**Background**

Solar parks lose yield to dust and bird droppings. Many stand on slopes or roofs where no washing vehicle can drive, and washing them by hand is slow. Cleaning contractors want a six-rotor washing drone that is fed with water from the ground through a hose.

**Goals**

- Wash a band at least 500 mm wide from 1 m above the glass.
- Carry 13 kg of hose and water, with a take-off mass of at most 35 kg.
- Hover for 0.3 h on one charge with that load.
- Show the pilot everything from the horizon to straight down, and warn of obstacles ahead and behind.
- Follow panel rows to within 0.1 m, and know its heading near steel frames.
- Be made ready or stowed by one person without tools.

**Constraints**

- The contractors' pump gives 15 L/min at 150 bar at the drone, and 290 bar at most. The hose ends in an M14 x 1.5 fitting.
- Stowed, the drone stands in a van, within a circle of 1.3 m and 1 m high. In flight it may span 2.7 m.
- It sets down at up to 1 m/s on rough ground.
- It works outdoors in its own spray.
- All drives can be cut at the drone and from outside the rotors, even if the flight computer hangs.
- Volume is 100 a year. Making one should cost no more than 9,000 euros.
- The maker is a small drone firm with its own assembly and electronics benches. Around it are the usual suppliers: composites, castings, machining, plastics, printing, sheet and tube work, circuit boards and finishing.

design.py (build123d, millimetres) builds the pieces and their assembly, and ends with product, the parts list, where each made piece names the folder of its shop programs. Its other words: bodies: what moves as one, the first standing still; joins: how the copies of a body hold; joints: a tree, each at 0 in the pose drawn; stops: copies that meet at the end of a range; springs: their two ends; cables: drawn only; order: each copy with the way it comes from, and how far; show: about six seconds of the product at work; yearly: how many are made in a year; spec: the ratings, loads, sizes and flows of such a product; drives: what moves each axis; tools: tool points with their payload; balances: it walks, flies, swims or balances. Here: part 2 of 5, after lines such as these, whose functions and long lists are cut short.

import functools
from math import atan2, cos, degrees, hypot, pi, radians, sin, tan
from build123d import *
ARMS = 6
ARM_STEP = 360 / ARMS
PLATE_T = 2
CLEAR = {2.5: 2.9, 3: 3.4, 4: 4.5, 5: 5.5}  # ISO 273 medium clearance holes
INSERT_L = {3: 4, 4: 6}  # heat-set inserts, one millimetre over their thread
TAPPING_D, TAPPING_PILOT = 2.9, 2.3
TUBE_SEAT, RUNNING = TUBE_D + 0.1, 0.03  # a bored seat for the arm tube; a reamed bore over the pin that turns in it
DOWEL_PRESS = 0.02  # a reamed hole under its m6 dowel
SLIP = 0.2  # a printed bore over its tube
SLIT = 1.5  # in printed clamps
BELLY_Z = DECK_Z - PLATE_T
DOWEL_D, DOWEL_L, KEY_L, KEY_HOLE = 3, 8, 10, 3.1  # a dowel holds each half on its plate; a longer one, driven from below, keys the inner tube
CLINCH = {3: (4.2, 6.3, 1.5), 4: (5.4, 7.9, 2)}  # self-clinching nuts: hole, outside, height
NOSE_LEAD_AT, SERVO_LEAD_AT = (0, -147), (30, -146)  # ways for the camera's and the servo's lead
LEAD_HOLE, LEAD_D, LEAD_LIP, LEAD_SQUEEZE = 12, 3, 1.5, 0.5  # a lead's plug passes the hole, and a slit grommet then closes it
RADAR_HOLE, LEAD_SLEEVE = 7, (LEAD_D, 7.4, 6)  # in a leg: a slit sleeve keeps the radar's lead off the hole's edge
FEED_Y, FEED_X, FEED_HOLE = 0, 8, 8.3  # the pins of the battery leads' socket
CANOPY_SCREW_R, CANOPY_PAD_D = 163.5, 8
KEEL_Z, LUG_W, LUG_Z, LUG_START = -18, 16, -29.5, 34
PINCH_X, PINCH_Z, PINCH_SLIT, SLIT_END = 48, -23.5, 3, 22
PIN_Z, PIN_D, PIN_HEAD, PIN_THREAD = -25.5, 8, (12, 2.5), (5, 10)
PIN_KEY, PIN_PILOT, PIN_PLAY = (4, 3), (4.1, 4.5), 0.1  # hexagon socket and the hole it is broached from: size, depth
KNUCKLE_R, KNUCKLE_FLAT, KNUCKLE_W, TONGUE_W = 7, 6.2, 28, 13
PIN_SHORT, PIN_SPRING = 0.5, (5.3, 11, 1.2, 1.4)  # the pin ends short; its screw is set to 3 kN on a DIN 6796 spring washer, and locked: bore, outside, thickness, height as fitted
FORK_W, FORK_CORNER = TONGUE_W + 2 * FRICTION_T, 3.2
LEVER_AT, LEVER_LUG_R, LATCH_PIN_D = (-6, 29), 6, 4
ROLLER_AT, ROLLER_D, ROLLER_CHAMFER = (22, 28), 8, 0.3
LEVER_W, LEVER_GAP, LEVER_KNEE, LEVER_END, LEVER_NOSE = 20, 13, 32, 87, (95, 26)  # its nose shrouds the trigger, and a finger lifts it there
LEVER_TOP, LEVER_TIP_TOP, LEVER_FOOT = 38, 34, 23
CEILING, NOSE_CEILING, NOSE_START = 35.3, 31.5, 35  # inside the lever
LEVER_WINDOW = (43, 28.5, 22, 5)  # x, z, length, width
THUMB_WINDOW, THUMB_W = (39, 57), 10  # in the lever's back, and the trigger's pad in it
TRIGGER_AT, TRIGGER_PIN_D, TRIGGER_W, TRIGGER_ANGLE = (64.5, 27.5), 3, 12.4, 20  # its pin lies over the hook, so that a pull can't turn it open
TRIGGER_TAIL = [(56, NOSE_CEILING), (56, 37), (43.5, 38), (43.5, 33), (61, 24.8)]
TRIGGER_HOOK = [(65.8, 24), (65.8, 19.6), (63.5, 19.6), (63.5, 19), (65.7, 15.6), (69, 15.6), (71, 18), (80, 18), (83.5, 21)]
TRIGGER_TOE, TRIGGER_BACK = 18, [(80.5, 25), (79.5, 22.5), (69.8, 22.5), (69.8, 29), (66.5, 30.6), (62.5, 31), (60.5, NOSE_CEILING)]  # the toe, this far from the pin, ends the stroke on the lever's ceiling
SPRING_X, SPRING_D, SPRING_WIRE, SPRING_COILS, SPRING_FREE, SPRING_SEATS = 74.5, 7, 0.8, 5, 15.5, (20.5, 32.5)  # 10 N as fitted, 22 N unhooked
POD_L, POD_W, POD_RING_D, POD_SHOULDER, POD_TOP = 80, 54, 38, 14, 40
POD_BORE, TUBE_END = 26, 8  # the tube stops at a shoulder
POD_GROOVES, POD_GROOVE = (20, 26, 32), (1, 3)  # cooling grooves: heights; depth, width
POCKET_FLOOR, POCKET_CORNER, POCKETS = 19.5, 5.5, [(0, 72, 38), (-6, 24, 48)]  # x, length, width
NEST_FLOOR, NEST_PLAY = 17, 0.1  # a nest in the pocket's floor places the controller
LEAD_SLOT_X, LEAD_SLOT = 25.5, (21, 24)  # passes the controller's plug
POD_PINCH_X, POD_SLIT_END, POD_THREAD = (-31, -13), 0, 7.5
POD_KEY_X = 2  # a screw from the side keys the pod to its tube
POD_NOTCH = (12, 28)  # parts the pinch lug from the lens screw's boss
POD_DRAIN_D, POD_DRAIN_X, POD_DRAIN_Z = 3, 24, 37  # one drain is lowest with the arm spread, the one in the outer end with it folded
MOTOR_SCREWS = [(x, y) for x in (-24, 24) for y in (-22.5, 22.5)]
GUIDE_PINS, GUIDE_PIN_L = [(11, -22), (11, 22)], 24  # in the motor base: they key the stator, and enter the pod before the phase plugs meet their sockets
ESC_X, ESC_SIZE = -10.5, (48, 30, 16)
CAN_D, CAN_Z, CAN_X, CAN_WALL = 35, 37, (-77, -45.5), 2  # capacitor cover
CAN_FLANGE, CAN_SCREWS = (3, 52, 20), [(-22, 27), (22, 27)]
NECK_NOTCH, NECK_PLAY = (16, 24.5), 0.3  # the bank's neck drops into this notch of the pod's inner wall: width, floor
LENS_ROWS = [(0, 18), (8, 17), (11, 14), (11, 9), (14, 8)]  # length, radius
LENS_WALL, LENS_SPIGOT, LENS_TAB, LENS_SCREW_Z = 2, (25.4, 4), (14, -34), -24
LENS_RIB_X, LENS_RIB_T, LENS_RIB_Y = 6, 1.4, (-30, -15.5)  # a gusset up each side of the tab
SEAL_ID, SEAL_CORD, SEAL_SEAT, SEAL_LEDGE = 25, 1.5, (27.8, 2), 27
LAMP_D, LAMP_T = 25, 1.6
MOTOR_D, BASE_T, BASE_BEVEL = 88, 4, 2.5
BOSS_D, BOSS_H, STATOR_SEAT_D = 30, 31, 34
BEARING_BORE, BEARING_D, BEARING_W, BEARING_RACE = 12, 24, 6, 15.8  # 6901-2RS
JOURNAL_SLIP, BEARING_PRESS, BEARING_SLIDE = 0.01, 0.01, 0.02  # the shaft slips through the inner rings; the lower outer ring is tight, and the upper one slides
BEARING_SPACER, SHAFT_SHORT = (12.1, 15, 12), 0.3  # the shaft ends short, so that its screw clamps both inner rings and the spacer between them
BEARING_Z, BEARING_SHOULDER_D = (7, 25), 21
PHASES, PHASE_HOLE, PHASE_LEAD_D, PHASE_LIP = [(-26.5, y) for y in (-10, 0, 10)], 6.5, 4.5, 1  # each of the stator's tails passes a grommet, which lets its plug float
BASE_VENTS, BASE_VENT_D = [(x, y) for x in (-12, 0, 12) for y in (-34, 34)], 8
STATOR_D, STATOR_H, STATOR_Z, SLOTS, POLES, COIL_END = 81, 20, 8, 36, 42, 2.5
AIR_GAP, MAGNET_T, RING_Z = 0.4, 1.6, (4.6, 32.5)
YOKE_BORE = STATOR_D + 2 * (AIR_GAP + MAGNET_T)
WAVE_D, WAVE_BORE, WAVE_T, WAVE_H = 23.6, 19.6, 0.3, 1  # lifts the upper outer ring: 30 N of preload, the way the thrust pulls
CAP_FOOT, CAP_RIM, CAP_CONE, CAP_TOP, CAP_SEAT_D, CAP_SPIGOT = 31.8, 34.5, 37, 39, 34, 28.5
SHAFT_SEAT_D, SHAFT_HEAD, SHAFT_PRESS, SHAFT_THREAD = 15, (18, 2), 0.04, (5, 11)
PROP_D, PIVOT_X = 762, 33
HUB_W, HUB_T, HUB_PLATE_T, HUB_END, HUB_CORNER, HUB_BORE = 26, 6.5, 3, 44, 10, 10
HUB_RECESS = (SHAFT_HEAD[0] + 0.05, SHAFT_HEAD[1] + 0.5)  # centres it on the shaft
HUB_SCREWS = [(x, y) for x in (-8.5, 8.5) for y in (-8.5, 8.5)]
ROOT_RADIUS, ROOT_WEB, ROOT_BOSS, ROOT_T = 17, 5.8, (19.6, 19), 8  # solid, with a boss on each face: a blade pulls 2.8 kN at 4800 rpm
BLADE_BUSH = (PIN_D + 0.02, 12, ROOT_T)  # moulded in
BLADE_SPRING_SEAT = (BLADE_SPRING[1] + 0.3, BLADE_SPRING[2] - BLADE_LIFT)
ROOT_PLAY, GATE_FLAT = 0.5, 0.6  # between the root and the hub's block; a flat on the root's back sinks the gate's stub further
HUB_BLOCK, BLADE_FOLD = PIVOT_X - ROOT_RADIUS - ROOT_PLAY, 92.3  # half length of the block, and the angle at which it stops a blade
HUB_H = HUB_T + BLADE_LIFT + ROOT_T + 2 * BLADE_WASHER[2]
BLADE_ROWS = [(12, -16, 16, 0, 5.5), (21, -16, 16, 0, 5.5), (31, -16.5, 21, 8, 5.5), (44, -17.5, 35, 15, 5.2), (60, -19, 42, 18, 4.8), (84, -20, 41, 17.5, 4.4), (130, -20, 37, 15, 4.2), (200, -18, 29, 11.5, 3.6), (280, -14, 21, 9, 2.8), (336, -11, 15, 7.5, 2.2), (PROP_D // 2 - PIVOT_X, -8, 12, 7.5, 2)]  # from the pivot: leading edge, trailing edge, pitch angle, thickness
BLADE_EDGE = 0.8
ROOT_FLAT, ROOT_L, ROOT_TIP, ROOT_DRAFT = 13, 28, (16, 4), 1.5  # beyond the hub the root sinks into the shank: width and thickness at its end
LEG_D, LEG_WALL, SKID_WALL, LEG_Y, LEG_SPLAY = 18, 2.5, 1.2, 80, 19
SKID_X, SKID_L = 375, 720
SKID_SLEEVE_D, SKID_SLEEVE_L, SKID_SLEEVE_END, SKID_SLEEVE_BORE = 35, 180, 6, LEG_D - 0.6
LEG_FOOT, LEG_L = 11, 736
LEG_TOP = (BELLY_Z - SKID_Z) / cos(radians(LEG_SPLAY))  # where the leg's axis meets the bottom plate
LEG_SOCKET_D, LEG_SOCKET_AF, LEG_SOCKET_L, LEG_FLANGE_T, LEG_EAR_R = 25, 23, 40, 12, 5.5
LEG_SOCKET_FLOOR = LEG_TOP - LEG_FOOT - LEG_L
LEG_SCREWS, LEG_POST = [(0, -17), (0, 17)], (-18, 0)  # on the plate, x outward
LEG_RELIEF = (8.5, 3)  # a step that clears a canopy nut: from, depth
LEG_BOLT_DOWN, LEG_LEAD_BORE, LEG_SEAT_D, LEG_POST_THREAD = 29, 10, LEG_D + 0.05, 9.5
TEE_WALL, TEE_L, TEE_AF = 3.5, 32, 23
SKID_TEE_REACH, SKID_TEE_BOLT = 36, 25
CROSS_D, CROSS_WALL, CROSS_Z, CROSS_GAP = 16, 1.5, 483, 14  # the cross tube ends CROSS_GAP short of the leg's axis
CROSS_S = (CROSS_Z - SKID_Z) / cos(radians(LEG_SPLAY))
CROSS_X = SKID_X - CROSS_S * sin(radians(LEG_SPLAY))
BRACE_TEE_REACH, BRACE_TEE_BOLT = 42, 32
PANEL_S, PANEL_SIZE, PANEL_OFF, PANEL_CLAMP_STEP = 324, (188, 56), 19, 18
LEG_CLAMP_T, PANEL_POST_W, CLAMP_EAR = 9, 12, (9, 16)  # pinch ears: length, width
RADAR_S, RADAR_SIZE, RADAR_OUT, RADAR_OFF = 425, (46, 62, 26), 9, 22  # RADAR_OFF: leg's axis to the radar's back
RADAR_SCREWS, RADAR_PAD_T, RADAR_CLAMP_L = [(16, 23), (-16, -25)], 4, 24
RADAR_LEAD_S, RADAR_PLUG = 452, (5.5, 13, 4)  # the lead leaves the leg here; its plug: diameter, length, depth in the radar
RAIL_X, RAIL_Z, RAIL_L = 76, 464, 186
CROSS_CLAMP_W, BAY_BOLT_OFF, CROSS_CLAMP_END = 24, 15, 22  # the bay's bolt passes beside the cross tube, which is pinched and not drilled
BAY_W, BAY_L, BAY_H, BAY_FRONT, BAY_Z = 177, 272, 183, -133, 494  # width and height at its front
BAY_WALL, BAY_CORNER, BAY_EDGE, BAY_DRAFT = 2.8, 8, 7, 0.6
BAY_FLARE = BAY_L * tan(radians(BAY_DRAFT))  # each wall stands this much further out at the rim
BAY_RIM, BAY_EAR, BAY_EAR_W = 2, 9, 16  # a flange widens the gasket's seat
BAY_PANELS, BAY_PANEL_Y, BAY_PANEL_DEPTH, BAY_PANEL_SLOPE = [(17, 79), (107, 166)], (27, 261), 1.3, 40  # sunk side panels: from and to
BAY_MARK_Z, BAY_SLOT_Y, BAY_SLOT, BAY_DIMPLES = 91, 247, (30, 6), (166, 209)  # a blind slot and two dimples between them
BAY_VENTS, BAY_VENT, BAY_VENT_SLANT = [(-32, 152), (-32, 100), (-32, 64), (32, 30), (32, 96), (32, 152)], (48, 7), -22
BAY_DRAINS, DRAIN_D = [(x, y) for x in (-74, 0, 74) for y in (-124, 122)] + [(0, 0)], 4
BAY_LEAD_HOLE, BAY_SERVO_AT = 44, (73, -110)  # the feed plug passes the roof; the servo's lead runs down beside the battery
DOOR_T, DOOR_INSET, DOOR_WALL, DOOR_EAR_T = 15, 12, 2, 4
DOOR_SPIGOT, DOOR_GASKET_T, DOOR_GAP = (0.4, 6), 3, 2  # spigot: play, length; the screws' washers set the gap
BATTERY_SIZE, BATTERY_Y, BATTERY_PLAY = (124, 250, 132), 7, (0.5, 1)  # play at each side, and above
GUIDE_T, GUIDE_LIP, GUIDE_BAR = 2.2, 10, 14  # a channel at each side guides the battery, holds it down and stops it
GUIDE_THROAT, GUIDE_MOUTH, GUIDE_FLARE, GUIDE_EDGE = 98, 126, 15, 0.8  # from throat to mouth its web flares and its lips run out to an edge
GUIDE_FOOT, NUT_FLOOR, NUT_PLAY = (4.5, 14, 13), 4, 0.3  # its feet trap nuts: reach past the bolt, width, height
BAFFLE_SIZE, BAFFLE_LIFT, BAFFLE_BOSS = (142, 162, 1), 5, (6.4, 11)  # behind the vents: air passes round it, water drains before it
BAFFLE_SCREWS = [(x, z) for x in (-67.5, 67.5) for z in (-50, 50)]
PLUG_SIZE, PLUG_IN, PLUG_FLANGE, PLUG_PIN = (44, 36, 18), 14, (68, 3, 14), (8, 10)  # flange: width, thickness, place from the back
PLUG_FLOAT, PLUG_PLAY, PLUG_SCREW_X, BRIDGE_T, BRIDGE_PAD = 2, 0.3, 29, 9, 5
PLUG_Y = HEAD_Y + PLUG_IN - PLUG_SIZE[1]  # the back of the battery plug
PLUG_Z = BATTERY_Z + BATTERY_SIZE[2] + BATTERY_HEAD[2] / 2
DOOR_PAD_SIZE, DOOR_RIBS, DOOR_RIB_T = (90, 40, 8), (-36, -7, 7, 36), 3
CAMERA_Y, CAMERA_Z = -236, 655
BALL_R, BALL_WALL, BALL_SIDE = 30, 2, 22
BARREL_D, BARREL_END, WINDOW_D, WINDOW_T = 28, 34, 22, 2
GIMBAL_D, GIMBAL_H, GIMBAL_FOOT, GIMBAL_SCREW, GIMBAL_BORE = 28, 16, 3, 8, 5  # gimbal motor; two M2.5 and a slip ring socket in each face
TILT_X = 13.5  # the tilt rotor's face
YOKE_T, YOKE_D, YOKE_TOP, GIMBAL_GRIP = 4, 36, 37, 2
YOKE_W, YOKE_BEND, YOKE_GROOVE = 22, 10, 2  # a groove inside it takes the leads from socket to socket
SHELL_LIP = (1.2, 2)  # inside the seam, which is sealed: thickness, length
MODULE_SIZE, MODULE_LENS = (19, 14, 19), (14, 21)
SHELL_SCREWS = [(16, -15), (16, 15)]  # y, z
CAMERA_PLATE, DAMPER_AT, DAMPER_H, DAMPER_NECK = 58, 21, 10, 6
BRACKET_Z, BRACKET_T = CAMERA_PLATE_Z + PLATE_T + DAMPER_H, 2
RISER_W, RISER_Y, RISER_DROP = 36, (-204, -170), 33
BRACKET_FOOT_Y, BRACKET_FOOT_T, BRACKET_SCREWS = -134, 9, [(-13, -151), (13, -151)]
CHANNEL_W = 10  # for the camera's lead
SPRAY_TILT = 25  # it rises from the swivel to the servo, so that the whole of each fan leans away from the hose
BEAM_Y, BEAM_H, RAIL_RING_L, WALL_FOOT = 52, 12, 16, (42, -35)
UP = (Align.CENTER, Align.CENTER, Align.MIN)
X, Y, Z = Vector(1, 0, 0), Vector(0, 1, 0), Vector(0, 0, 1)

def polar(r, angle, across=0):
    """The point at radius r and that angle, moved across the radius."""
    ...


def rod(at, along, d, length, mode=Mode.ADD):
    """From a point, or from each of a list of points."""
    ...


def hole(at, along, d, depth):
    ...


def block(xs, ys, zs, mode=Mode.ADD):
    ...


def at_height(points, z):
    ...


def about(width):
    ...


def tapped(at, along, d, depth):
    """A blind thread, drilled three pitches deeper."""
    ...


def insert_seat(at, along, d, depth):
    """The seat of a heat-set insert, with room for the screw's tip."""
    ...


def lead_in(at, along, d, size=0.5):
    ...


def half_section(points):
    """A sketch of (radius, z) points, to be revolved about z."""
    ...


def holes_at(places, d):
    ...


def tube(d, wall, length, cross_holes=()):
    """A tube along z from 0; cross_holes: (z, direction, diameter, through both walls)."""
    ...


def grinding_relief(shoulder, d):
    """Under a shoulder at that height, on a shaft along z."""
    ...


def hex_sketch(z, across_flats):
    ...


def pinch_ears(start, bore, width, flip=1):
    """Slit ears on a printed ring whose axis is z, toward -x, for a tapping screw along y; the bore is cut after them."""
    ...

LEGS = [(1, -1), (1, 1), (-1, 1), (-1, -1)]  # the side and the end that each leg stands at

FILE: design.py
PIN_SHANK, HINGE_PIN_L, BLADE_PIN_L = PIN_D - 0.02, KNUCKLE_W - PIN_SHORT, HUB_H + HUB_PLATE_T + PIN_PLAY


def pin_outline(length, stock=0):
    """From the shank's end to the head's top; stock is left on the shank for grinding."""
    r, head, top = PIN_SHANK / 2, PIN_HEAD[0] / 2, PIN_HEAD[1]
    return [(r - 0.4, -length), (r + stock, 0.4 + stock - length), (r + stock, 0), (head, 0), (head, top - 0.5), (head - 0.5, top)]


def headed_pin(length):
    """A screw closes its end, while a key holds its head."""
    with BuildPart() as pin:
        revolve(half_section([(0, -length), *pin_outline(length), (0, PIN_HEAD[1])]), Axis.Z)
        grinding_relief(0, PIN_SHANK)
        tapped((0, 0, -length), Z, *PIN_THREAD)
        hole((0, 0, PIN_HEAD[1]), -Z, *PIN_PILOT)
        extrude(hex_sketch(PIN_HEAD[1], PIN_KEY[0]), -PIN_KEY[1], mode=Mode.SUBTRACT)
    return pin.part


def make_hinge_pin():
    return headed_pin(HINGE_PIN_L)


LEVER_OPEN = LEVER_AT[0] - LEVER_LUG_R - 4  # the channel runs out at the pivot's end
LEVER_ROOMS = [((LEVER_OPEN, LEVER_END), NOSE_CEILING), ((LEVER_OPEN, NOSE_START), CEILING), (THUMB_WINDOW, LEVER_TOP + 0.2)]  # from and to, ceiling


def make_lever():
    """A channel, drawn where it lies shut on the joint."""
    start = LEVER_AT[0] - LEVER_LUG_R
    x, z, length, width = LEVER_WINDOW
    with BuildPart() as lever:
        with BuildSketch(Plane.XZ) as side:
            Polygon((start, LEVER_FOOT), (LEVER_NOSE[0], LEVER_FOOT), LEVER_NOSE, (LEVER_END, LEVER_TIP_TOP), (LEVER_KNEE, LEVER_TOP), (start, LEVER_TOP), align=None)
            fillet(side.vertices().filter_by(lambda v: v.X > 0 or v.Y > NOSE_CEILING), 1.5)
            fillet(side.vertices().sort_by_distance((start, LEVER_FOOT))[0], LEVER_LUG_R - 1)
            with Locations((x, z)):
                SlotOverall(length, width, mode=Mode.SUBTRACT)
            holes_at([LEVER_AT, ROLLER_AT], LATCH_PIN_D - DOWEL_PRESS)
            holes_at([TRIGGER_AT], TRIGGER_PIN_D - DOWEL_PRESS)
        extrude(amount=LEVER_W / 2, both=True)
        for (a, b), ceiling in LEVER_ROOMS:
            with BuildSketch(Plane.XY.offset(LEVER_FOOT)):
                with Locations(((a + b) / 2, 0)):
                    RectangleRounded(b - a, LEVER_GAP, FORK_CORNER)
            extrude(amount=ceiling - LEVER_FOOT, mode=Mode.SUBTRACT)
        hole((SPRING_X, 0, LEVER_FOOT), Z, SPRING_D + 0.5, SPRING_SEATS[1] - LEVER_FOOT)
    return lever.part


ROLLER_BORE = LATCH_PIN_D + RUNNING


def make_roller():
    with BuildPart() as roller:
        Cylinder(ROLLER_D / 2, TRIGGER_W)
        chamfer(roller.edges().filter_by(GeomType.CIRCLE), ROLLER_CHAMFER)
        Hole(ROLLER_BORE / 2)
    return roller.part


def make_trigger():
    """Lies within the lever: a thumb that presses its pad down into the lever's back draws the hook from under the lip. Drawn where it lies on the joint."""
    toe = Vector(TRIGGER_AT) + polar(TRIGGER_TOE, -TRIGGER_ANGLE, NOSE_CEILING - TRIGGER_AT[1])
    with BuildPart() as trigger:
        with BuildSketch(Plane.XZ):
            Polygon(*TRIGGER_TAIL, *TRIGGER_HOOK, (toe.X, toe.Y), *TRIGGER_BACK, align=None)
            holes_at([TRIGGER_AT], TRIGGER_PIN_D + 0.3)
        extrude(amount=TRIGGER_W / 2, both=True)
        for side in (-1, 1):
            block(THUMB_WINDOW, (side * THUMB_W / 2, side * TRIGGER_W), (LEVER_FOOT, 2 * LEVER_TOP), Mode.SUBTRACT)
        hole((SPRING_X, 0, SPRING_SEATS[0]), Z, SPRING_D + 0.8, 4)
    return trigger.part


def make_trigger_spring():
    return tube(SPRING_D, SPRING_WIRE, SPRING_SEATS[1] - SPRING_SEATS[0])


# ================================================================ pod and motor
def pod_section():
    """The extruded section: controller box with cooling grooves, tube ring, pinch lug."""
    with BuildSketch(Plane.YZ) as section:
        Circle(POD_RING_D / 2)
        with Locations((0, POD_SHOULDER / 2)):
            Rectangle(POD_RING_D, POD_SHOULDER)
        with Locations((0, (POD_SHOULDER + POD_TOP) / 2)):
            RectangleRounded(POD_W, POD_TOP - POD_SHOULDER, 1)
        with Locations((0, LUG_Z / 2)):
            RectangleRounded(LUG_W, -LUG_Z, 1)
        with Locations(*[(side * POD_W / 2, z) for side in (-1, 1) for z in POD_GROOVES]):
            RectangleRounded(2 * POD_GROOVE[0], POD_GROOVE[1], 0.5, mode=Mode.SUBTRACT)
        Circle(POD_BORE / 2, mode=Mode.SUBTRACT)
    return section.sketch


NEST_SIZE, GUIDE_HOLE_DEPTH = [size + 2 * NEST_PLAY for size in ESC_SIZE[:2]], GUIDE_PIN_L / 2 + 2


def make_pod():
    end = POD_L / 2
    with BuildPart() as pod:
        extrude(pod_section(), end, both=True)
        with BuildSketch(Plane.XY.offset(POD_SHOULDER)):  # the outer corners follow the motor
            with Locations((end, 0)):
                Rectangle(end, 2 * POD_W)
            Circle(MOTOR_D / 2, mode=Mode.SUBTRACT)
        extrude(amount=POD_TOP, mode=Mode.SUBTRACT)
        with BuildSketch(Plane.XY.offset(POCKET_FLOOR)):
            for x, *size in POCKETS:
                with Locations((x, 0)):
                    RectangleRounded(*size, POCKET_CORNER)
        extrude(amount=POD_TOP, mode=Mode.SUBTRACT)
        with BuildSketch(Plane.XY.offset(NEST_FLOOR)):
            with Locations((ESC_X, 0)):
                RectangleRounded(*NEST_SIZE, POCKET_CORNER)
        extrude(amount=POD_TOP, mode=Mode.SUBTRACT)
        block((-end, ESC_X), about(NECK_NOTCH[0]), (NECK_NOTCH[1], POD_TOP), Mode.SUBTRACT)
        with BuildSketch():
            with Locations((LEAD_SLOT_X, 0)):
                RectangleRounded(*LEAD_SLOT, POCKET_CORNER)
        extrude(amount=POD_TOP, mode=Mode.SUBTRACT)
        hole((-end, 0, 0), X, TUBE_SEAT, end + TUBE_END)
        lead_in((-end, 0, 0), X, TUBE_SEAT)
        hole((end, 0, 0), -X, *SEAL_SEAT)
        block((-end, POD_SLIT_END), about(PINCH_SLIT), (0, LUG_Z), Mode.SUBTRACT)
        block(POD_NOTCH, about(LUG_W), (-POD_RING_D / 2, LUG_Z), Mode.SUBTRACT)
        hole((POD_SLIT_END, 0, 0), -Z, PINCH_SLIT, -LUG_Z)
        hole([(x, 0, PINCH_Z) for x in POD_PINCH_X], -Y, CLEAR[4], LUG_W)
        hole([(x, 0, PINCH_Z) for x in POD_PINCH_X], Y, 4, LUG_W)
        hole((POD_KEY_X, 0, 0), -Y, 3, POD_RING_D)
        hole(at_height(MOTOR_SCREWS, POD_SHOULDER), Z, CLEAR[3], POD_TOP)
        tapped([(-end, y, z) for y, z in CAN_SCREWS], X, 3, POD_THREAD)
        hole(at_height(GUIDE_PINS, POD_TOP), -Z, KEY_HOLE, GUIDE_HOLE_DEPTH)
        hole((POD_DRAIN_X, 0, 0), -Z, POD_DRAIN_D, POD_RING_D)
        hole((end, 0, POD_DRAIN_Z), -X, POD_DRAIN_D, end / 2)
        tapped((end, 0, LENS_SCREW_Z), -X, 3, POD_THREAD)
    return pod.part


def make_capacitor_cover():
    """Slides over the controller's capacitor bank, and steps down under the motor to its flange. Drawn where it lies on the pod's inner end."""
    face, roof = -POD_L / 2, POD_TOP - 0.3
    thick, width, height = CAN_FLANGE
    with BuildPart() as cover:
        rod((CAN_X[0], 0, CAN_Z), X, CAN_D, face - CAN_X[0])
        fillet(cover.faces().sort_by(Axis.X)[0].edges(), 4)
        block((CAN_X[1], face), about(CAN_D), (roof, CAN_Z + CAN_D), Mode.SUBTRACT)
        with BuildSketch(Plane.YZ.offset(face)):
            with Locations((0, roof - height / 2)):
                RectangleRounded(width, height, 4)
            holes_at(CAN_SCREWS, CLEAR[3])
        extrude(amount=-thick)
        hole((face, 0, CAN_Z), -X, CAN_D - 2 * CAN_WALL, face - CAN_X[0] - CAN_WALL)
        hole((sum(CAN_X) / 2, 0, CAN_Z), -Z, POD_DRAIN_D, CAN_D)
    return cover.part


def make_lens():
    """A green cup on the pod's end face (z = 0), with a spigot and a ledge for the O-ring, and a ribbed tab for the screw at -y."""
    draft = tan(radians(1))
    (_, base), (side, rim), (step, shoulder), (_, boss), (top, crown) = LENS_ROWS
    out, deep, w, ledge = LENS_SPIGOT[0] / 2, LENS_SPIGOT[1], LENS_WALL, SEAL_LEDGE / 2
    with BuildPart() as lens:
        revolve(half_section([
            (0, top), (crown, top), (boss, step), (shoulder, step), (rim, side), (base, 0),
            (base - w, 0), (rim - w + 0.2, side - 1), (ledge + side * draft, side + 0.5), (ledge, 0), (out, 0), (out - deep * draft, -deep),
            (out - w + 0.3, -deep), (out - w, step - w), (boss - w + 0.4, step - w), (crown - w + 0.4, top - w), (0, top - w)]), Axis.Z)
        with BuildSketch():
            with Locations((0, LENS_TAB[1] / 2)):
                RectangleRounded(LENS_TAB[0], -LENS_TAB[1], 4)
            Circle(base - 1, mode=Mode.SUBTRACT)
            holes_at([(0, LENS_SCREW_Z)], CLEAR[3])
        extrude(amount=w)
        with BuildPart():
            toe, heel = LENS_RIB_Y
            with BuildSketch(Plane.XY.offset(w)):
                with Locations(*[(x, (toe + heel) / 2) for x in about(2 * LENS_RIB_X)]):
                    Rectangle(LENS_RIB_T, heel - toe)
            extrude(amount=side - w, taper=1)
            split(bisect_by=Plane(origin=(0, toe, w), z_dir=(0, w - side, heel - toe)), keep=Keep.BOTTOM)
    return lens.part


def make_lamp_board():
    with BuildPart() as board:
        Cylinder(LAMP_D / 2, LAMP_T, align=UP)
    return board.part


def base_outlines():
    """The motor base from its underside up: outside, and bore."""
    outer, boss, shoulder = MOTOR_D / 2, BOSS_D / 2, BEARING_SHOULDER_D / 2
    seat, slide, floor = (BEARING_D - BEARING_PRESS) / 2, (BEARING_D + BEARING_SLIDE) / 2, BEARING_Z[1] - WAVE_H
    outside = [(outer - BASE_BEVEL, 0), (outer, BASE_BEVEL), (outer, BASE_T), (STATOR_SEAT_D / 2, BASE_T), (STATOR_SEAT_D / 2, STATOR_Z), (boss, STATOR_Z), (boss, BOSS_H - 0.5), (boss - 0.5, BOSS_H)]
    bore = [(seat + 0.5, 0), (seat, 0.5), (seat, BEARING_Z[0] + BEARING_W), (shoulder, BEARING_Z[0] + BEARING_W), (shoulder, floor), (slide, floor), (slide, BOSS_H - 0.5), (slide + 0.5, BOSS_H)]
    return outside, bore


def make_motor_base():
    outside, bore = base_outlines()
    with BuildPart() as base:
        revolve(half_section(outside + bore[::-1]), Axis.Z)
        hole(at_height(MOTOR_SCREWS, 0), Z, 3, BASE_T)
        hole(at_height(BASE_VENTS, 0), Z, BASE_VENT_D, BASE_T)
        hole(at_height(PHASES, 0), Z, PHASE_HOLE, BASE_T)
        hole(at_height(GUIDE_PINS, 0), Z, DOWEL_D - DOWEL_PRESS, BASE_T)
    return base.part


CAP_SPIGOT_D, CAP_WALL = YOKE_BORE - 0.06, 2


def cap_outlines():
    """The rotor cap from its spigot's rim up: outside, and inside."""
    outer, spigot, bore = MOTOR_D / 2, CAP_SPIGOT_D / 2, SHAFT_SEAT_D / 2
    outside = [(spigot - 0.4, CAP_SPIGOT), (spigot, CAP_SPIGOT + 0.4), (spigot, RING_Z[1]), (outer, RING_Z[1]), (outer, CAP_RIM - 0.5), (outer - 0.5, CAP_RIM), (CAP_SEAT_D / 2, CAP_CONE), (CAP_SEAT_D / 2, CAP_TOP)]
    inside = [(spigot - CAP_WALL, CAP_SPIGOT), (spigot - CAP_WALL, CAP_FOOT), (bore, CAP_FOOT), (bore, CAP_TOP - 0.5), (bore + 0.5, CAP_TOP)]
    return outside, inside


def make_rotor_cap():
    """Closes the magnet ring and carries the propeller; z from the pod's top face."""
    outside, inside = cap_outlines()
    with BuildPart() as cap:
        revolve(half_section(outside + inside[::-1]), Axis.Z)
        hole(at_height(HUB_SCREWS, CAP_TOP), -Z, 3, CAP_TOP - CAP_FOOT)
    return cap.part


SHAFT_END, SHAFT_TOP = BEARING_Z[0] + SHAFT_SHORT, CAP_TOP + SHAFT_HEAD[1]
SHAFT_SEATS = [(BEARING_BORE - JOURNAL_SLIP, SHAFT_END, BOSS_H), (SHAFT_SEAT_D + SHAFT_PRESS, BOSS_H, CAP_TOP)]  # diameter, from, to


def shaft_outline(stock=0):
    """From the lower end to the head's top; stock is left on the seats for grinding."""
    head, points = SHAFT_HEAD[0] / 2, []
    for d, start, end in SHAFT_SEATS:
        points += [(d / 2 - 0.4, start), (d / 2 + stock, start + 0.4 + stock), (d / 2 + stock, end)]
    return [*points, (head, CAP_TOP), (head, SHAFT_TOP - 0.5), (head - 0.5, SHAFT_TOP)]


def make_motor_shaft():
    """Its head carries the thrust and centres the hub, and its shoulder stands on the upper inner ring; z from the pod's top face."""
    with BuildPart() as shaft:
        revolve(half_section([(0, SHAFT_END), *shaft_outline(), (0, SHAFT_TOP)]), Axis.Z)
        for d, _, shoulder in SHAFT_SEATS:
            grinding_relief(shoulder, d)
        tapped((0, 0, SHAFT_END), Z, *SHAFT_THREAD)
    return shaft.part


def make_stator():
    """36 wound teeth on a spoked core, with two locating holes."""
    tip, back = STATOR_D / 2, 28
    with BuildPart() as stator:
        with BuildSketch():
            Circle(tip)
            Circle(tip - 1.2, mode=Mode.SUBTRACT)
            with PolarLocations(tip, SLOTS, 180 / SLOTS):
                Rectangle(4, 1.6, mode=Mode.SUBTRACT)
            with PolarLocations((back + tip - 2) / 2, SLOTS):
                Rectangle(tip - back, 2.4)
            Circle(back)
            with PolarLocations(21.5, ARMS, ARM_STEP / 2):
                Circle(3.5, mode=Mode.SUBTRACT)
            holes_at(GUIDE_PINS, KEY_HOLE)
            Circle(BOSS_D / 2 + 0.02, mode=Mode.SUBTRACT)
        extrude(amount=STATOR_H)
        with Locations((0, 0, STATOR_H / 2)):
            with PolarLocations((back + tip - 1.2) / 2, SLOTS):
                Box(tip - back - 2.2, 4.6, STATOR_H + 2 * COIL_END)
    return stator.part


def make_magnet_ring():
    """A steel yoke with 42 magnets; z from the pod's top face."""
    with BuildPart() as ring:
        with BuildSketch(Plane.XY.offset(RING_Z[0])):
            Circle(MOTOR_D / 2)
            Circle(YOKE_BORE / 2, mode=Mode.SUBTRACT)
        extrude(amount=RING_Z[1] - RING_Z[0])
        with Locations((0, 0, STATOR_Z)):
            with PolarLocations(YOKE_BORE / 2 - MAGNET_T / 2 + 0.2, POLES):
                Box(MAGNET_T + 0.4, 5, STATOR_H, align=UP)
    return ring.part


# ================================================================ propeller
HUB_PIVOTS = [(-PIVOT_X, 0), (PIVOT_X, 0)]


def hub_plan(pivot_hole):
    with BuildSketch() as plan:
        RectangleRounded(2 * HUB_END, HUB_W, HUB_CORNER)
        holes_at(HUB_SCREWS, CLEAR[3])
        holes_at(HUB_PIVOTS, pivot_hole)
        holes_at([(0, 0)], HUB_BORE)
    return plan.sketch


def make_hub():
    with BuildPart() as hub:
        extrude(hub_plan(PIN_D), HUB_H)
        for way in (-1, 1):
            block((way * HUB_BLOCK, way * HUB_END), about(HUB_W), (HUB_T, HUB_H), Mode.SUBTRACT)
        hole((0, 0, 0), Z, *HUB_RECESS)
        hole(at_height(HUB_PIVOTS, HUB_T), -Z, *BLADE_SPRING_SEAT)
    return hub.part


def make_hub_plate():
    with BuildPart() as plate:
        extrude(hub_plan(PIN_D + RUNNING), HUB_PLATE_T)
    return plate.part


def make_blade_pin():
    return headed_pin(BLADE_PIN_L)


def blade_section(row, hand):
    """An aerofoil across the span, sheared to its pitch. Toward the root it swells into the flat shank."""
    x, lead, trail, pitch, thick = row
    shank = max(0, 1 - max(0, x - BLADE_ROWS[1][0]) / (BLADE_ROWS[4][0] - BLADE_ROWS[1][0])) ** 1.5
    stations = (0, 0.04, 0.12, 0.3, 0.5, 0.7, 0.88, 0.96, 1)
    aerofoil = (0, 0.45, 0.78, 1, 0.9, 0.62, 0.28, 0.1, 0)
    oval = (0, 0.42, 0.74, 0.95, 1, 0.95, 0.74, 0.42, 0)
    edge = BLADE_EDGE + 1.6 * shank

    def side(way, share):
        points = []
        for f, a, b in zip(stations, aerofoil, oval):
            y = lead + f * (trail - lead)
            swell = (thick - edge) * (a * share * (1 - shank) + b * shank / 2)
            points.append((hand * y, way * (edge / 2 + swell) - y * tan(radians(pitch))))
        return points

    back, face = side(1, 0.8), side(-1, 0.2)
    with BuildSketch(Plane.YZ.offset(x)) as section:
        with BuildLine():
            Spline(*back)
            Line(back[-1], face[-1])
            Spline(*face[::-1])
            Line(face[0], back[0])
        make_face()
    return section.sketch


def root_plan():
    r, end = ROOT_RADIUS + 0.05, ROOT_TIP[0] / 2
    with BuildSketch() as plan:
        with BuildLine():
            Polyline((0, -r), (ROOT_FLAT, -r), (ROOT_L, -end), (ROOT_L, end), (ROOT_FLAT, r), (0, r))
            ThreePointArc((0, r), (-r, 0), (0, -r))
        make_face()
        fillet(plan.vertices().filter_by(lambda v: abs(v.X - ROOT_FLAT) < 0.01), 6)
        with Locations((GATE_FLAT - ROOT_RADIUS, 0)):
            Rectangle(r, 2 * r, align=(Align.MAX, Align.CENTER), mode=Mode.SUBTRACT)
    return plan.sketch


def blade(hand):
    """Span along x from the pivot. hand 1 leads with -y and turns clockwise, seen from above. Blades are weighed and paired within 0.1 g."""
    ramp = [(-ROOT_L, ROOT_WEB / 2), (ROOT_FLAT, ROOT_WEB / 2), (ROOT_L, ROOT_TIP[1] / 2)]
    boss = [(0, ROOT_T / 2), (ROOT_BOSS[1] / 2, ROOT_T / 2), (ROOT_BOSS[0] / 2, ROOT_WEB / 2)]
    with BuildPart() as part:
        extrude(root_plan(), ROOT_WEB / 2, both=True, taper=ROOT_DRAFT)
        with BuildSketch(Plane.XZ):
            Polygon(*ramp, *[(x, -z) for x, z in ramp[::-1]], align=None)
        extrude(amount=ROOT_L, both=True, mode=Mode.INTERSECT)
        revolve(half_section(boss + [(r, -z) for r, z in boss[::-1]]), Axis.Z)
        loft([blade_section(row, hand) for row in BLADE_ROWS])
        Hole(BLADE_BUSH[1] / 2)
    return part.part


def make_cw_blade():
    return blade(1)


def make_ccw_blade():
    return blade(-1)


# ================================================================ landing gear
LEG_HOLES = [(SKID_TEE_BOLT - LEG_FOOT, X, CLEAR[4], True), *[(s - LEG_FOOT, Y, CLEAR[4], True) for s in (CROSS_S, LEG_TOP - LEG_BOLT_DOWN)], (RADAR_LEAD_S - LEG_FOOT, -Y, RADAR_HOLE, False)]
CROSS_L = 2 * (CROSS_X - CROSS_GAP)
CROSS_HOLES = [(CROSS_L / 2 + side * (CROSS_X - BRACE_TEE_BOLT), Y, CLEAR[4], True) for side in (-1, 1)]
RAIL_HOLES = [(RAIL_L / 2 + side * (LEG_Y - BAY_BOLT_OFF), Y, CLEAR[4], True) for side in (-1, 1)]
SKID_TUBE_L = SKID_L - 2 * SKID_SLEEVE_END
SKID_HOLES = [(SKID_TUBE_L / 2 + side * LEG_Y, X, CLEAR[4], True) for side in (-1, 1)]


def make_leg():
    return tube(LEG_D, LEG_WALL, LEG_L, LEG_HOLES)


def make_skid():
    return tube(LEG_D, SKID_WALL, SKID_TUBE_L, SKID_HOLES)


def make_cross_tube():
    return tube(CROSS_D, CROSS_WALL, CROSS_L, CROSS_HOLES)


def make_rail():
    return tube(CROSS_D, CROSS_WALL, RAIL_L, RAIL_HOLES)


LEG_SEAT = Plane(origin=(0, 0, 0), x_dir=(cos(radians(LEG_SPLAY)), 0, -sin(radians(LEG_SPLAY))), z_dir=(sin(radians(LEG_SPLAY)), 0, cos(radians(LEG_SPLAY))))

def make_leg_socket():
    """The leg's axis is z, and meets the slanted seat at the origin; x points outward."""
    with BuildPart() as socket:
        with BuildSketch(Plane.XY.offset(-LEG_FLANGE_T)) as flange:
            Polygon((LEG_SOCKET_D / 2 + 1, -10), (5, -23), (-9, -23), (-30, -5), (-30, 5), (-9, 23), (5, 23), (LEG_SOCKET_D / 2 + 1, 10), align=None)
            fillet(flange.vertices(), LEG_EAR_R)
        extrude(amount=2 * LEG_FLANGE_T)
        split(bisect_by=LEG_SEAT, keep=Keep.BOTTOM)
        with BuildSketch(LEG_SEAT):
            with Locations((LEG_RELIEF[0], 0)):
                Rectangle(LEG_SOCKET_D, 2 * LEG_SOCKET_D, align=(Align.MIN, Align.CENTER))
        extrude(amount=-LEG_RELIEF[1], mode=Mode.SUBTRACT)
        with BuildSketch(Plane.XY.offset(-LEG_SOCKET_L)):
            Circle(LEG_SOCKET_D / 2)
            Rectangle(LEG_SOCKET_D, LEG_SOCKET_AF, mode=Mode.INTERSECT)
        extrude(amount=LEG_SOCKET_L - LEG_FLANGE_T)
        hole((0, 0, -LEG_SOCKET_L), Z, LEG_SEAT_D, LEG_SOCKET_L - LEG_SOCKET_FLOOR)
        lead_in((0, 0, -LEG_SOCKET_L), Z, LEG_SEAT_D)
        hole((0, 0, -LEG_SOCKET_L), Z, LEG_LEAD_BORE, 2 * LEG_SOCKET_L)
        hole((0, -LEG_SOCKET_D / 2, -LEG_BOLT_DOWN), Y, CLEAR[4], LEG_SOCKET_D)
        for x, y in LEG_SCREWS:
            hole(LEG_SEAT.from_local_coords((x, y, 0)), -LEG_SEAT.z_dir, 4, LEG_FLANGE_T + 2)
        tapped(LEG_SEAT.from_local_coords((*LEG_POST, 0)), -LEG_SEAT.z_dir, 4, LEG_POST_THREAD)
    return socket.part


def tee(angle, branch_d, floor, reach, bolt):
    """Round a tube along z, with a branch toward -x at that angle from +z. A bolt along y passes each tube."""
    way = Vector(-sin(radians(angle)), 0, cos(radians(angle)))
    bolts = [way * bolt, Vector()]
    with BuildPart() as part:
        Cylinder(LEG_D / 2 + TEE_WALL, TEE_L)
        chamfer(part.edges().filter_by(GeomType.CIRCLE), 1.5)
        rod((0, 0, 0), way, branch_d + 2 * TEE_WALL - 0.4, reach)
        rod([at - Y * TEE_AF / 2 for at in bolts], Y, 10, TEE_AF)
        for side in (-1, 1):
            hole([at + Y * side * TEE_AF / 2 for at in bolts], Y * side, 12, TEE_WALL)
        Cylinder((LEG_D + SLIP) / 2, 2 * TEE_L, mode=Mode.SUBTRACT)
        hole(way * floor, way, branch_d + SLIP, reach)
        hole([at - Y * TEE_AF / 2 for at in bolts], Y, CLEAR[4], TEE_AF)
    return part.part


def make_skid_tee():
    return tee(90, LEG_D, LEG_FOOT, SKID_TEE_REACH, SKID_TEE_BOLT)


def make_brace_tee():
    return tee(90 - LEG_SPLAY, CROSS_D, CROSS_GAP, BRACE_TEE_REACH, BRACE_TEE_BOLT)


def make_skid_sleeve():
    """Closed at z = 0."""
    with BuildPart() as sleeve:
        Cylinder(SKID_SLEEVE_D / 2, SKID_SLEEVE_L, align=UP)
        fillet(sleeve.edges().filter_by(GeomType.CIRCLE), 4)
        hole((0, 0, SKID_SLEEVE_END), Z, SKID_SLEEVE_BORE, SKID_SLEEVE_L)
    return sleeve.part


PANEL_HOLES = [(y, s) for y in (-LEG_Y, LEG_Y) for s in (-PANEL_CLAMP_STEP, PANEL_CLAMP_STEP)]


def make_leg_panel():
    with BuildPart() as panel:
        with BuildSketch():
            RectangleRounded(*PANEL_SIZE, 3)
            holes_at(PANEL_HOLES, CLEAR[3])
        extrude(amount=PLATE_T)
    return panel.part


def make_panel_clamp():
    """A ring on the leg (z), with pinch ears inward and a post for the panel outward."""
    with BuildPart() as clamp:
        Cylinder(LEG_D / 2 + TEE_WALL, LEG_CLAMP_T)
        block((0, PANEL_OFF), about(PANEL_POST_W), about(LEG_CLAMP_T))
        pinch_ears(-LEG_CLAMP_T / 2, LEG_D, LEG_CLAMP_T)
        Cylinder(LEG_D / 2, LEG_CLAMP_T, mode=Mode.SUBTRACT)
        hole((PANEL_OFF, 0, 0), -X, TAPPING_PILOT, PANEL_OFF - LEG_D / 2 - 1.2)
    return clamp.part


RADAR_SEAT = Plane(origin=(RADAR_OUT, RADAR_OFF, 0), x_dir=LEG_SEAT.x_dir, z_dir=Y)  # the radar stands upright on its leaning leg


def make_radar_bracket():
    """A ring on the leg (z), x outward, with the radar's pad toward +y."""
    with BuildPart() as bracket:
        Cylinder(LEG_D / 2 + TEE_WALL, RADAR_CLAMP_L)
        block(about(LEG_D), (0, RADAR_OFF - 1), about(RADAR_CLAMP_L))
        with BuildSketch(RADAR_SEAT):
            RectangleRounded(*RADAR_SIZE[:2], 5)
            holes_at([(x, -y) for x, y in RADAR_SCREWS], CLEAR[3])
            holes_at([RADAR_LEAD_AT], RADAR_PLUG[0] + 0.5)
        extrude(amount=-RADAR_PAD_T)
        pinch_ears(-RADAR_CLAMP_L / 2, LEG_D, RADAR_CLAMP_L)
        Cylinder(LEG_D / 2, RADAR_CLAMP_L, mode=Mode.SUBTRACT)
    return bracket.part


RADAR_LEAD_AT = tuple(RADAR_SEAT.to_local_coords(Vector(0, RADAR_OFF, RADAR_LEAD_S - RADAR_S)))[:2]


def make_cross_clamp():
    """Joins a cross tube (x) and a rail (y) under the bay, whose bolt pinches the slit toward +y; z from the cross tube's axis."""
    rail, top, back = RAIL_Z - CROSS_Z, BAY_Z - CROSS_Z, -CROSS_CLAMP_W / 2
    with BuildPart() as clamp:
        block(about(CROSS_CLAMP_W), (back, CROSS_CLAMP_END), (rail - top, top))
        chamfer(clamp.faces().sort_by(Axis.Z)[0].edges().filter_by(Axis.Y), 5)
        hole((back, 0, 0), X, CROSS_D, CROSS_CLAMP_W)
        block(about(CROSS_CLAMP_W), (0, CROSS_CLAMP_END), about(SLIT), Mode.SUBTRACT)
        hole((0, back, rail), Y, CROSS_D + SLIP, CROSS_CLAMP_END - back)
        with Locations((0, BAY_BOLT_OFF)):
            Hole(CLEAR[4] / 2)
    return clamp.part


# ================================================================ battery bay
BAY = Pos(0, BAY_FRONT, BAY_Z) * Rot(BAY_DRAFT, 0, 0)  # tipped by its draft, so that its floor lies level
ROOF = BAY * Pos(0, 0, BAY_H) * Rot(BAY_DRAFT, 0, 0)
BAY_BOLTS = [(sx * RAIL_X, sy * (LEG_Y - BAY_BOLT_OFF)) for sx, sy in LEGS]
DOOR_SCREWS = [(0, y) for y in about(BAY_H + 2 * (BAY_FLARE + BAY_EAR))]
BAY_EARS = [(0, BAY_L, BAY_H / 2 + z) for _, z in DOOR_SCREWS]
BAY_SIDES = [Plane(origin=(side * BAY_W / 2, 0, 0), x_dir=(side * BAY_FLARE, BAY_L, 0), z_dir=(side * BAY_L, -BAY_FLARE, 0)) for side in (-1, 1)]
RIM_OUT, RIM_IN = BAY_FLARE + BAY_RIM, BAY_FLARE - BAY_WALL


def under_floor(x, y):
    """On the bay's underside at that place of the craft's plan, facing out."""
    return Pos(x, y, BAY_Z) * Rot(180, 0, 0)


def on_roof(x, y):
    return ROOF * Pos(x, (y - ROOF.position.Y) / cos(radians(2 * BAY_DRAFT)), 0)


BAY_HOLES = [  # drilled after moulding: place, diameter
    *[(under_floor(*at), d) for places, d in ((BAY_BOLTS, CLEAR[4]), (BAY_DRAINS, DRAIN_D), ([BAY_SERVO_AT], LEAD_HOLE)) for at in places],
    (on_roof(*BAY_SERVO_AT), LEAD_HOLE), (on_roof(0, FEED_Y), BAY_LEAD_HOLE)]
BAY_DRILLINGS = [(Plane(BAY.inverse() * place), d) for place, d in BAY_HOLES]


def bay_section(flare, mode=Mode.ADD):
    RectangleRounded(BAY_W + 2 * flare, BAY_H + 2 * flare, BAY_CORNER + flare, mode=mode)


def bay_body(inset):
    """The bay as a solid, or its room; the origin lies on its front lower edge, and it opens toward +y."""
    with BuildPart() as body:
        for y in (inset, BAY_L):
            with BuildSketch(Plane.XZ.offset(-y)):
                with Locations((0, BAY_H / 2)):
                    bay_section(BAY_FLARE * y / BAY_L - inset)
        loft(ruled=True)
        fillet(body.faces().sort_by(Axis.Y)[0].edges(), BAY_EDGE - inset)
    return body.part


def bay_moulding():
    """The bay as it leaves the mould."""
    with BuildPart() as bay:
        add(bay_body(0))
        with BuildSketch(Plane.XZ.offset(-BAY_L)):  # the rim, with an ear above and below for the door's screws
            with Locations((0, BAY_H / 2)):
                bay_section(RIM_OUT)
                SlotCenterToCenter(2 * DOOR_SCREWS[1][1], BAY_EAR_W, rotation=90)
        extrude(amount=BAY_WALL)
        with Locations(*[Plane(origin=ear, z_dir=-Y) for ear in BAY_EARS]):
            Cone(5, 4.8, INSERT_L[4] + 2, align=UP)
        add(bay_body(BAY_WALL), mode=Mode.SUBTRACT)
        hole(BAY_EARS, -Y, 5, INSERT_L[4] + 2)
        for plane in BAY_SIDES:
            up = plane.y_dir.Z
            with BuildSketch(plane):
                for low, high in BAY_PANELS:
                    with Locations((sum(BAY_PANEL_Y) / 2, up * (low + high) / 2)):
                        RectangleRounded(BAY_PANEL_Y[1] - BAY_PANEL_Y[0], high - low, 14)
            extrude(amount=-BAY_PANEL_DEPTH, taper=BAY_PANEL_SLOPE, mode=Mode.SUBTRACT)
            with BuildSketch(plane):
                with Locations((BAY_SLOT_Y, up * BAY_MARK_Z)):
                    SlotOverall(*BAY_SLOT)
                with Locations(*[(y, up * BAY_MARK_Z) for y in BAY_DIMPLES]):
                    Circle(BAY_SLOT[1] / 2)
            extrude(amount=-BAY_PANEL_DEPTH, taper=30, mode=Mode.SUBTRACT)
        with BuildSketch(Plane.XZ):
            with Locations(*BAY_VENTS):
                SlotOverall(*BAY_VENT, rotation=BAY_VENT_SLANT)
        extrude(amount=-BAY_WALL, mode=Mode.SUBTRACT)
    return bay.part


def make_bay():
    with BuildPart() as bay:
        add(bay_moulding())
        for mouth, d in BAY_DRILLINGS:
            hole(mouth.origin + mouth.z_dir, -mouth.z_dir, d, BAY_WALL + 2)
    return bay.part


GUIDE_X, GUIDE_H, GUIDE_STOP = BATTERY_SIZE[0] / 2 + BATTERY_PLAY[0], BATTERY_SIZE[2] + BATTERY_PLAY[1] + 2 * GUIDE_T, BATTERY_Y - BATTERY_SIZE[1] / 2
GUIDE_Z = BAY_Z + BAY_WALL + GUIDE_H / 2
BRIDGE_BOLTS = [(x, y) for x, y in BAY_BOLTS if y > 0]
PLUG_SEAT_Y, BRIDGE_Z = PLUG_Y + PLUG_FLANGE[2], GUIDE_Z + GUIDE_H / 2


def make_battery_guide():
    """The right one, z from its middle; turned over, it is the left. Its lower feet are bolted through the bay's floor, and an upper one carries the plug bracket."""
    front, lip, back, top, post = GUIDE_STOP - GUIDE_T, GUIDE_X - GUIDE_LIP, GUIDE_X + GUIDE_T, GUIDE_H / 2, BRIDGE_BOLTS[0][1]
    (reach, width, height), (flats, _, nut) = GUIDE_FOOT, LOCK_NUT[4]
    bars, slot = (GUIDE_STOP, -post, 0, post, GUIDE_MOUTH - GUIDE_BAR / 2), (top - NUT_FLOOR - nut - NUT_PLAY, top - NUT_FLOOR)
    with BuildPart() as guide:
        with BuildSketch():
            Polygon((lip, front), (back, front), (back, GUIDE_THROAT), (back + GUIDE_FLARE, GUIDE_MOUTH), (lip, GUIDE_MOUTH), align=None)
        extrude(amount=top)
        with BuildPart(mode=Mode.SUBTRACT):
            for y, side, under in ((GUIDE_STOP, GUIDE_X, GUIDE_T), (GUIDE_THROAT, GUIDE_X, GUIDE_T), (GUIDE_MOUTH, GUIDE_X + GUIDE_FLARE, GUIDE_EDGE)):
                with BuildSketch(Plane.XZ.offset(-y)):
                    Rectangle(2 * side, GUIDE_H - 2 * under)
            loft(ruled=True)
        with BuildSketch(Plane.YZ):
            for a, b in zip(bars, bars[1:]):
                with Locations(((a + b) / 2, 0)):
                    RectangleRounded(b - a - GUIDE_BAR, GUIDE_H - 2 * GUIDE_BAR, GUIDE_BAR)
        extrude(amount=BAY_W, mode=Mode.SUBTRACT)
        x, z = BAFFLE_SCREWS[-1]
        rod((x, front, z), Y, *BAFFLE_BOSS)
        block((GUIDE_X, x), (front, front + BAFFLE_BOSS[1]), [z + side for side in about(BAFFLE_BOSS[0])])
        hole((x, front, z), Y, TAPPING_PILOT, BAFFLE_BOSS[1])
        for y in (-post, post):
            block((back, RAIL_X + reach), (y - width / 2, y + width / 2), (top - height, top))
            with BuildSketch(Plane.XZ.offset(width / 2 - GUIDE_T - y)):
                Polygon((back, 0), (back + GUIDE_BAR / 2, 0), (RAIL_X + reach, top - height), (back, top - height), align=None)
            extrude(amount=GUIDE_T)
            extrude(Pos(RAIL_X, y) * hex_sketch(slot[0], flats + NUT_PLAY), slot[1] - slot[0], mode=Mode.SUBTRACT)
            block((RAIL_X, RAIL_X + reach), [y + side for side in about(flats + NUT_PLAY)], slot, Mode.SUBTRACT)
            hole((RAIL_X, y, top), -Z, CLEAR[4], height)
        mirror(about=Plane.XY)
    return guide.part


def make_baffle():
    """It ties the guides' front ends; y points up from their middle."""
    with BuildPart() as baffle:
        with BuildSketch():
            with Locations((0, BAFFLE_LIFT - GUIDE_H / 2)):
                RectangleRounded(*BAFFLE_SIZE[:2], 4, align=(Align.CENTER, Align.MIN))
            holes_at(BAFFLE_SCREWS, CLEAR[3])
        extrude(amount=BAFFLE_SIZE[2])
    return baffle.part


def make_plug_bracket():
    """A bridge from guide to guide, so that they place both the battery and its plug; z from their tops."""
    plug, end, (x, y) = PLUG_Z - BRIDGE_Z, RAIL_X + GUIDE_FOOT[0], BRIDGE_BOLTS[0]
    gap, head = PLUG_SIZE[0] / 2 + PLUG_FLOAT, plug + PLUG_SIZE[2] / 2 + PLUG_FLOAT
    with BuildPart() as bracket:
        with BuildSketch(Plane.XZ.offset(-PLUG_SEAT_Y)):
            Polygon((0, head), (gap, head), (gap, 0), (end, 0), (end, BRIDGE_PAD), (PLUG_FLANGE[0] / 2, head + BRIDGE_T), (0, head + BRIDGE_T), align=None)
        extrude(amount=BRIDGE_T)
        block((GUIDE_X - GUIDE_LIP, end), (PLUG_SEAT_Y - BRIDGE_T, y + GUIDE_FOOT[1] / 2), (0, BRIDGE_PAD))
        hole((x, y, 0), Z, CLEAR[4], BRIDGE_PAD)
        hole((PLUG_SCREW_X, PLUG_SEAT_Y, plug), -Y, TAPPING_PILOT, BRIDGE_T)
        mirror(about=Plane.YZ)
    return bracket.part


DOOR = BAY * Pos(0, BAY_L + DOOR_GAP, BAY_H / 2) * Rot(-90, 0, 0)
DOOR_PAD_Z = BATTERY_Y + BATTERY_SIZE[1] / 2 - DOOR.position.Y - 0.3 * DOOR_PAD_SIZE[2]  # on the door; the battery squeezes it


def make_door():
    """The bay's rear end; it stands on z = 0, centred, and swells toward +z. Its spigot enters the bay's mouth."""
    spigot = RIM_IN - DOOR_SPIGOT[0]

    def swell(wall):
        sections = []
        for z, inset in ((0, 0), (DOOR_T - wall, DOOR_INSET * (1 - wall / DOOR_T))):
            with BuildSketch(Plane.XY.offset(z)) as section:
                RectangleRounded(BAY_W + 2 * RIM_OUT - inset / 2 - 2 * wall, BAY_H + 2 * RIM_OUT - 2 * inset - 2.6 * wall, BAY_CORNER + RIM_OUT - wall)
            sections.append(section.sketch)
        return sections

    with BuildPart() as door:
        with BuildSketch():
            bay_section(spigot)
        extrude(amount=-DOOR_SPIGOT[1])
        chamfer(door.faces().sort_by(Axis.Z)[0].edges(), 1)
        loft(swell(0), ruled=True)
        with BuildSketch():
            SlotCenterToCenter(2 * DOOR_SCREWS[1][1], BAY_EAR_W, rotation=90)
            holes_at(DOOR_SCREWS, CLEAR[4])
        extrude(amount=DOOR_EAR_T)
        with BuildPart(mode=Mode.SUBTRACT):
            loft(swell(DOOR_WALL), ruled=True)
            split(bisect_by=Plane.XY.offset(DOOR_WALL))
            with BuildSketch(Plane.XY.offset(DOOR_WALL)):
                bay_section(spigot - DOOR_WALL)
            extrude(amount=-DOOR_WALL - DOOR_SPIGOT[1])
            for x in DOOR_RIBS:  # the middle pair runs from ear to ear
                block((x - DOOR_RIB_T / 2, x + DOOR_RIB_T / 2), about(2 * BAY_H), (0, DOOR_T), Mode.SUBTRACT)
        block(about(DOOR_PAD_SIZE[0]), about(DOOR_PAD_SIZE[1]), (DOOR_PAD_Z + DOOR_PAD_SIZE[2], 0))  # carries the pad that presses the battery home
    return door.part


def make_door_gasket():
    with BuildPart() as gasket:
        with BuildSketch():
            bay_section(RIM_OUT)
            bay_section(RIM_IN, Mode.SUBTRACT)
        extrude(amount=DOOR_GASKET_T)
    return gasket.part


def make_door_pad():
    with BuildPart() as pad:
        with BuildSketch():
            RectangleRounded(*DOOR_PAD_SIZE[:2], 4)
        extrude(amount=DOOR_PAD_SIZE[2])
    return pad.part


# ================================================================ camera
def ball_shell(side):
    """Half of the camera ball, toward +x or -x. It holds the module in a cradle and the window in a groove; the half toward +x has the lip."""
    (width, depth, height), lip = MODULE_SIZE, 2 * (BALL_R - BALL_WALL) - 0.6
    with BuildPart() as shell:
        Sphere(BALL_R, rotation=(0, 90, 0))
        rod((0, 0, 0), -Y, BARREL_D, BARREL_END)
        block((0, side * (BALL_SIDE if side > 0 else BALL_R - 4)), about(3 * BALL_R), about(3 * BALL_R), Mode.INTERSECT)
        with BuildPart(mode=Mode.SUBTRACT):
            Sphere(BALL_R - BALL_WALL, rotation=(0, 90, 0))
            block((0, side * (TILT_X - BALL_WALL if side > 0 else BALL_R - 4 - BALL_WALL)), about(3 * BALL_R), about(3 * BALL_R), Mode.INTERSECT)
            for y, z in SHELL_SCREWS:
                hole((0, y, z), X * side, 8, BALL_R)
            for z in (-1, 1):
                block((0, side * BALL_R), (-depth / 2 - 2, depth / 2 + 2), (z * (height / 2 - 2), z * (height / 2 + 2)), Mode.SUBTRACT)
        if side > 0:
            with BuildPart():
                rod((0, 0, 0), X, 2 * BALL_R - BALL_WALL, SHELL_LIP[1])
                rod((0, 0, 0), -X, lip, SHELL_LIP[1])
                hole((-SHELL_LIP[1], 0, 0), X, lip - 2 * SHELL_LIP[0], 2 * SHELL_LIP[1])
        block(about(width + 0.2), about(depth + 0.2), about(height + 0.2), Mode.SUBTRACT)
        hole((0, -BALL_R / 2, 0), -Y, WINDOW_D - 4, BALL_R)
        hole((0, 2 - BARREL_END, 0), Y, WINDOW_D + 0.3, WINDOW_T + 0.2)
        if side > 0:
            hole((TILT_X, 0, 0), X, GIMBAL_D + 1, BALL_R)
            hole((width / 2, 0, 0), X, GIMBAL_BORE, BALL_R)
            for y in (-GIMBAL_SCREW, GIMBAL_SCREW):
                hole((width / 2, y, 0), X, CLEAR[2.5], BALL_R)
        for y, z in SHELL_SCREWS:
            hole((0, y, z), X * side, TAPPING_PILOT if side > 0 else CLEAR[3], 9 if side > 0 else BALL_R)
            if side < 0:
                hole((-2.5, y, z), -X, 5.8, BALL_R)
    return shell.part


def make_motor_shell():
    return ball_shell(1)


def make_free_shell():
    return ball_shell(-1)


def yoke_arm(thickness, end):
    """From the front: the inner part of the yoke's bend, from the pan axis to the tilt axis and that far past both."""
    face, under = TILT_X + GIMBAL_H, YOKE_TOP - YOKE_T
    with BuildSketch(Plane.XZ) as arm:
        Polygon((-end, under + thickness), (-end, under), (face, under), (face, -end), (face + thickness, -end), (face + thickness, under + thickness), align=None)
        fillet(arm.vertices().sort_by_distance((face, under))[0], YOKE_BEND)
        fillet(arm.vertices().sort_by_distance((face + thickness, under + thickness))[0], YOKE_BEND + thickness)
    return arm.sketch


def make_yoke():
    """From the pan rotor over the ball and down to the tilt stator; a hole opens on each motor's socket."""
    face = TILT_X + GIMBAL_H
    with BuildPart() as yoke:
        rod((0, 0, YOKE_TOP - YOKE_T), Z, GIMBAL_D, YOKE_T)
        rod((face, 0, 0), X, YOKE_D, YOKE_T)
        chamfer(yoke.faces().sort_by(Axis.X)[-1].edges(), 1.5)
        extrude(yoke_arm(YOKE_T, 0), YOKE_W / 2, both=True)
        extrude(yoke_arm(YOKE_GROOVE, GIMBAL_BORE / 2), GIMBAL_BORE / 2 + 0.2, both=True, mode=Mode.SUBTRACT)
        hole((0, 0, YOKE_TOP), -Z, GIMBAL_BORE, YOKE_T)
        hole((face, 0, 0), X, GIMBAL_BORE, YOKE_T)
        for start, way in ((X * face, X), (Z * YOKE_TOP, -Z)):
            screws = [start + Y * y for y in about(2 * GIMBAL_SCREW)]
            hole(screws, way, CLEAR[2.5], YOKE_T)
            hole([screw + way * GIMBAL_GRIP for screw in screws], way, 5.2, YOKE_T)
    return yoke.part


DAMPERS = [(x, y) for x in (-DAMPER_AT, DAMPER_AT) for y in (-DAMPER_AT, DAMPER_AT)]


def make_camera_plate():
    with BuildPart() as plate:
        with BuildSketch():
            RectangleRounded(CAMERA_PLATE, CAMERA_PLATE, 8)
            holes_at(DAMPERS, DAMPER_NECK)
            holes_at([(0, -GIMBAL_SCREW), (0, GIMBAL_SCREW)], CLEAR[2.5])
            holes_at([(0, 0)], GIMBAL_BORE)
        extrude(amount=PLATE_T)
    return plate.part


def make_camera_bracket():
    """Foot under the nose, hollow riser, and the shelf that the dampers hang from; x and y as on the craft, z from the belly."""
    shelf = CAMERA_Z + BRACKET_Z - BELLY_Z
    with BuildPart() as bracket:
        block(about(RISER_W), RISER_Y, (-RISER_DROP, 0))
        chamfer(bracket.edges().filter_by(Axis.Z), 3)
        block(about(RISER_W), (RISER_Y[1] - 3, BRACKET_FOOT_Y), (-BRACKET_FOOT_T, 0))
        with BuildSketch(Plane.XY.offset(shelf)):
            with Locations((0, CAMERA_Y)):
                RectangleRounded(CAMERA_PLATE + 4, CAMERA_PLATE + 8, 8)
            holes_at([(x, CAMERA_Y + y) for x, y in DAMPERS], DAMPER_NECK)
            holes_at([(0, CAMERA_Y)], 2 * GIMBAL_BORE)
        extrude(amount=BRACKET_T)
        for x in (-9, 9):
            with BuildSketch(Plane.YZ.offset(x)):
                Polygon((RISER_Y[0] + 1, shelf + 1), (RISER_Y[0] + 1, 0), (CAMERA_Y - CAMERA_PLATE / 2, shelf + BRACKET_T + 2), (CAMERA_Y - CAMERA_PLATE / 2, shelf + 1), align=None)
            extrude(amount=1.5, both=True)
        block(about(RISER_W - 8), (RISER_Y[0] + 3, RISER_Y[1] - 3), (-RISER_DROP, -2), Mode.SUBTRACT)
        block(about(CHANNEL_W), (RISER_Y[0], NOSE_LEAD_AT[1]), (-BRACKET_FOOT_T, -2), Mode.SUBTRACT)
        hole((*NOSE_LEAD_AT, 0), -Z, LEAD_HOLE + 3 * LEAD_LIP + 0.5, BRACKET_FOOT_T)
        hole((0, -CANOPY_SCREW_R, 0), -Z, CLINCH[3][1] + 1, BRACKET_FOOT_T)
        insert_seat(at_height(BRACKET_SCREWS, 0), -Z, 3, BRACKET_FOOT_T)
    return bracket.part


# ================================================================ spray unit
WALL_BEND = Plane(origin=(-RAIL_X, 0, WALL_FOOT[1]), x_dir=Y, z_dir=(-cos(radians(SPRAY_TILT)), 0, -sin(radians(SPRAY_TILT))))
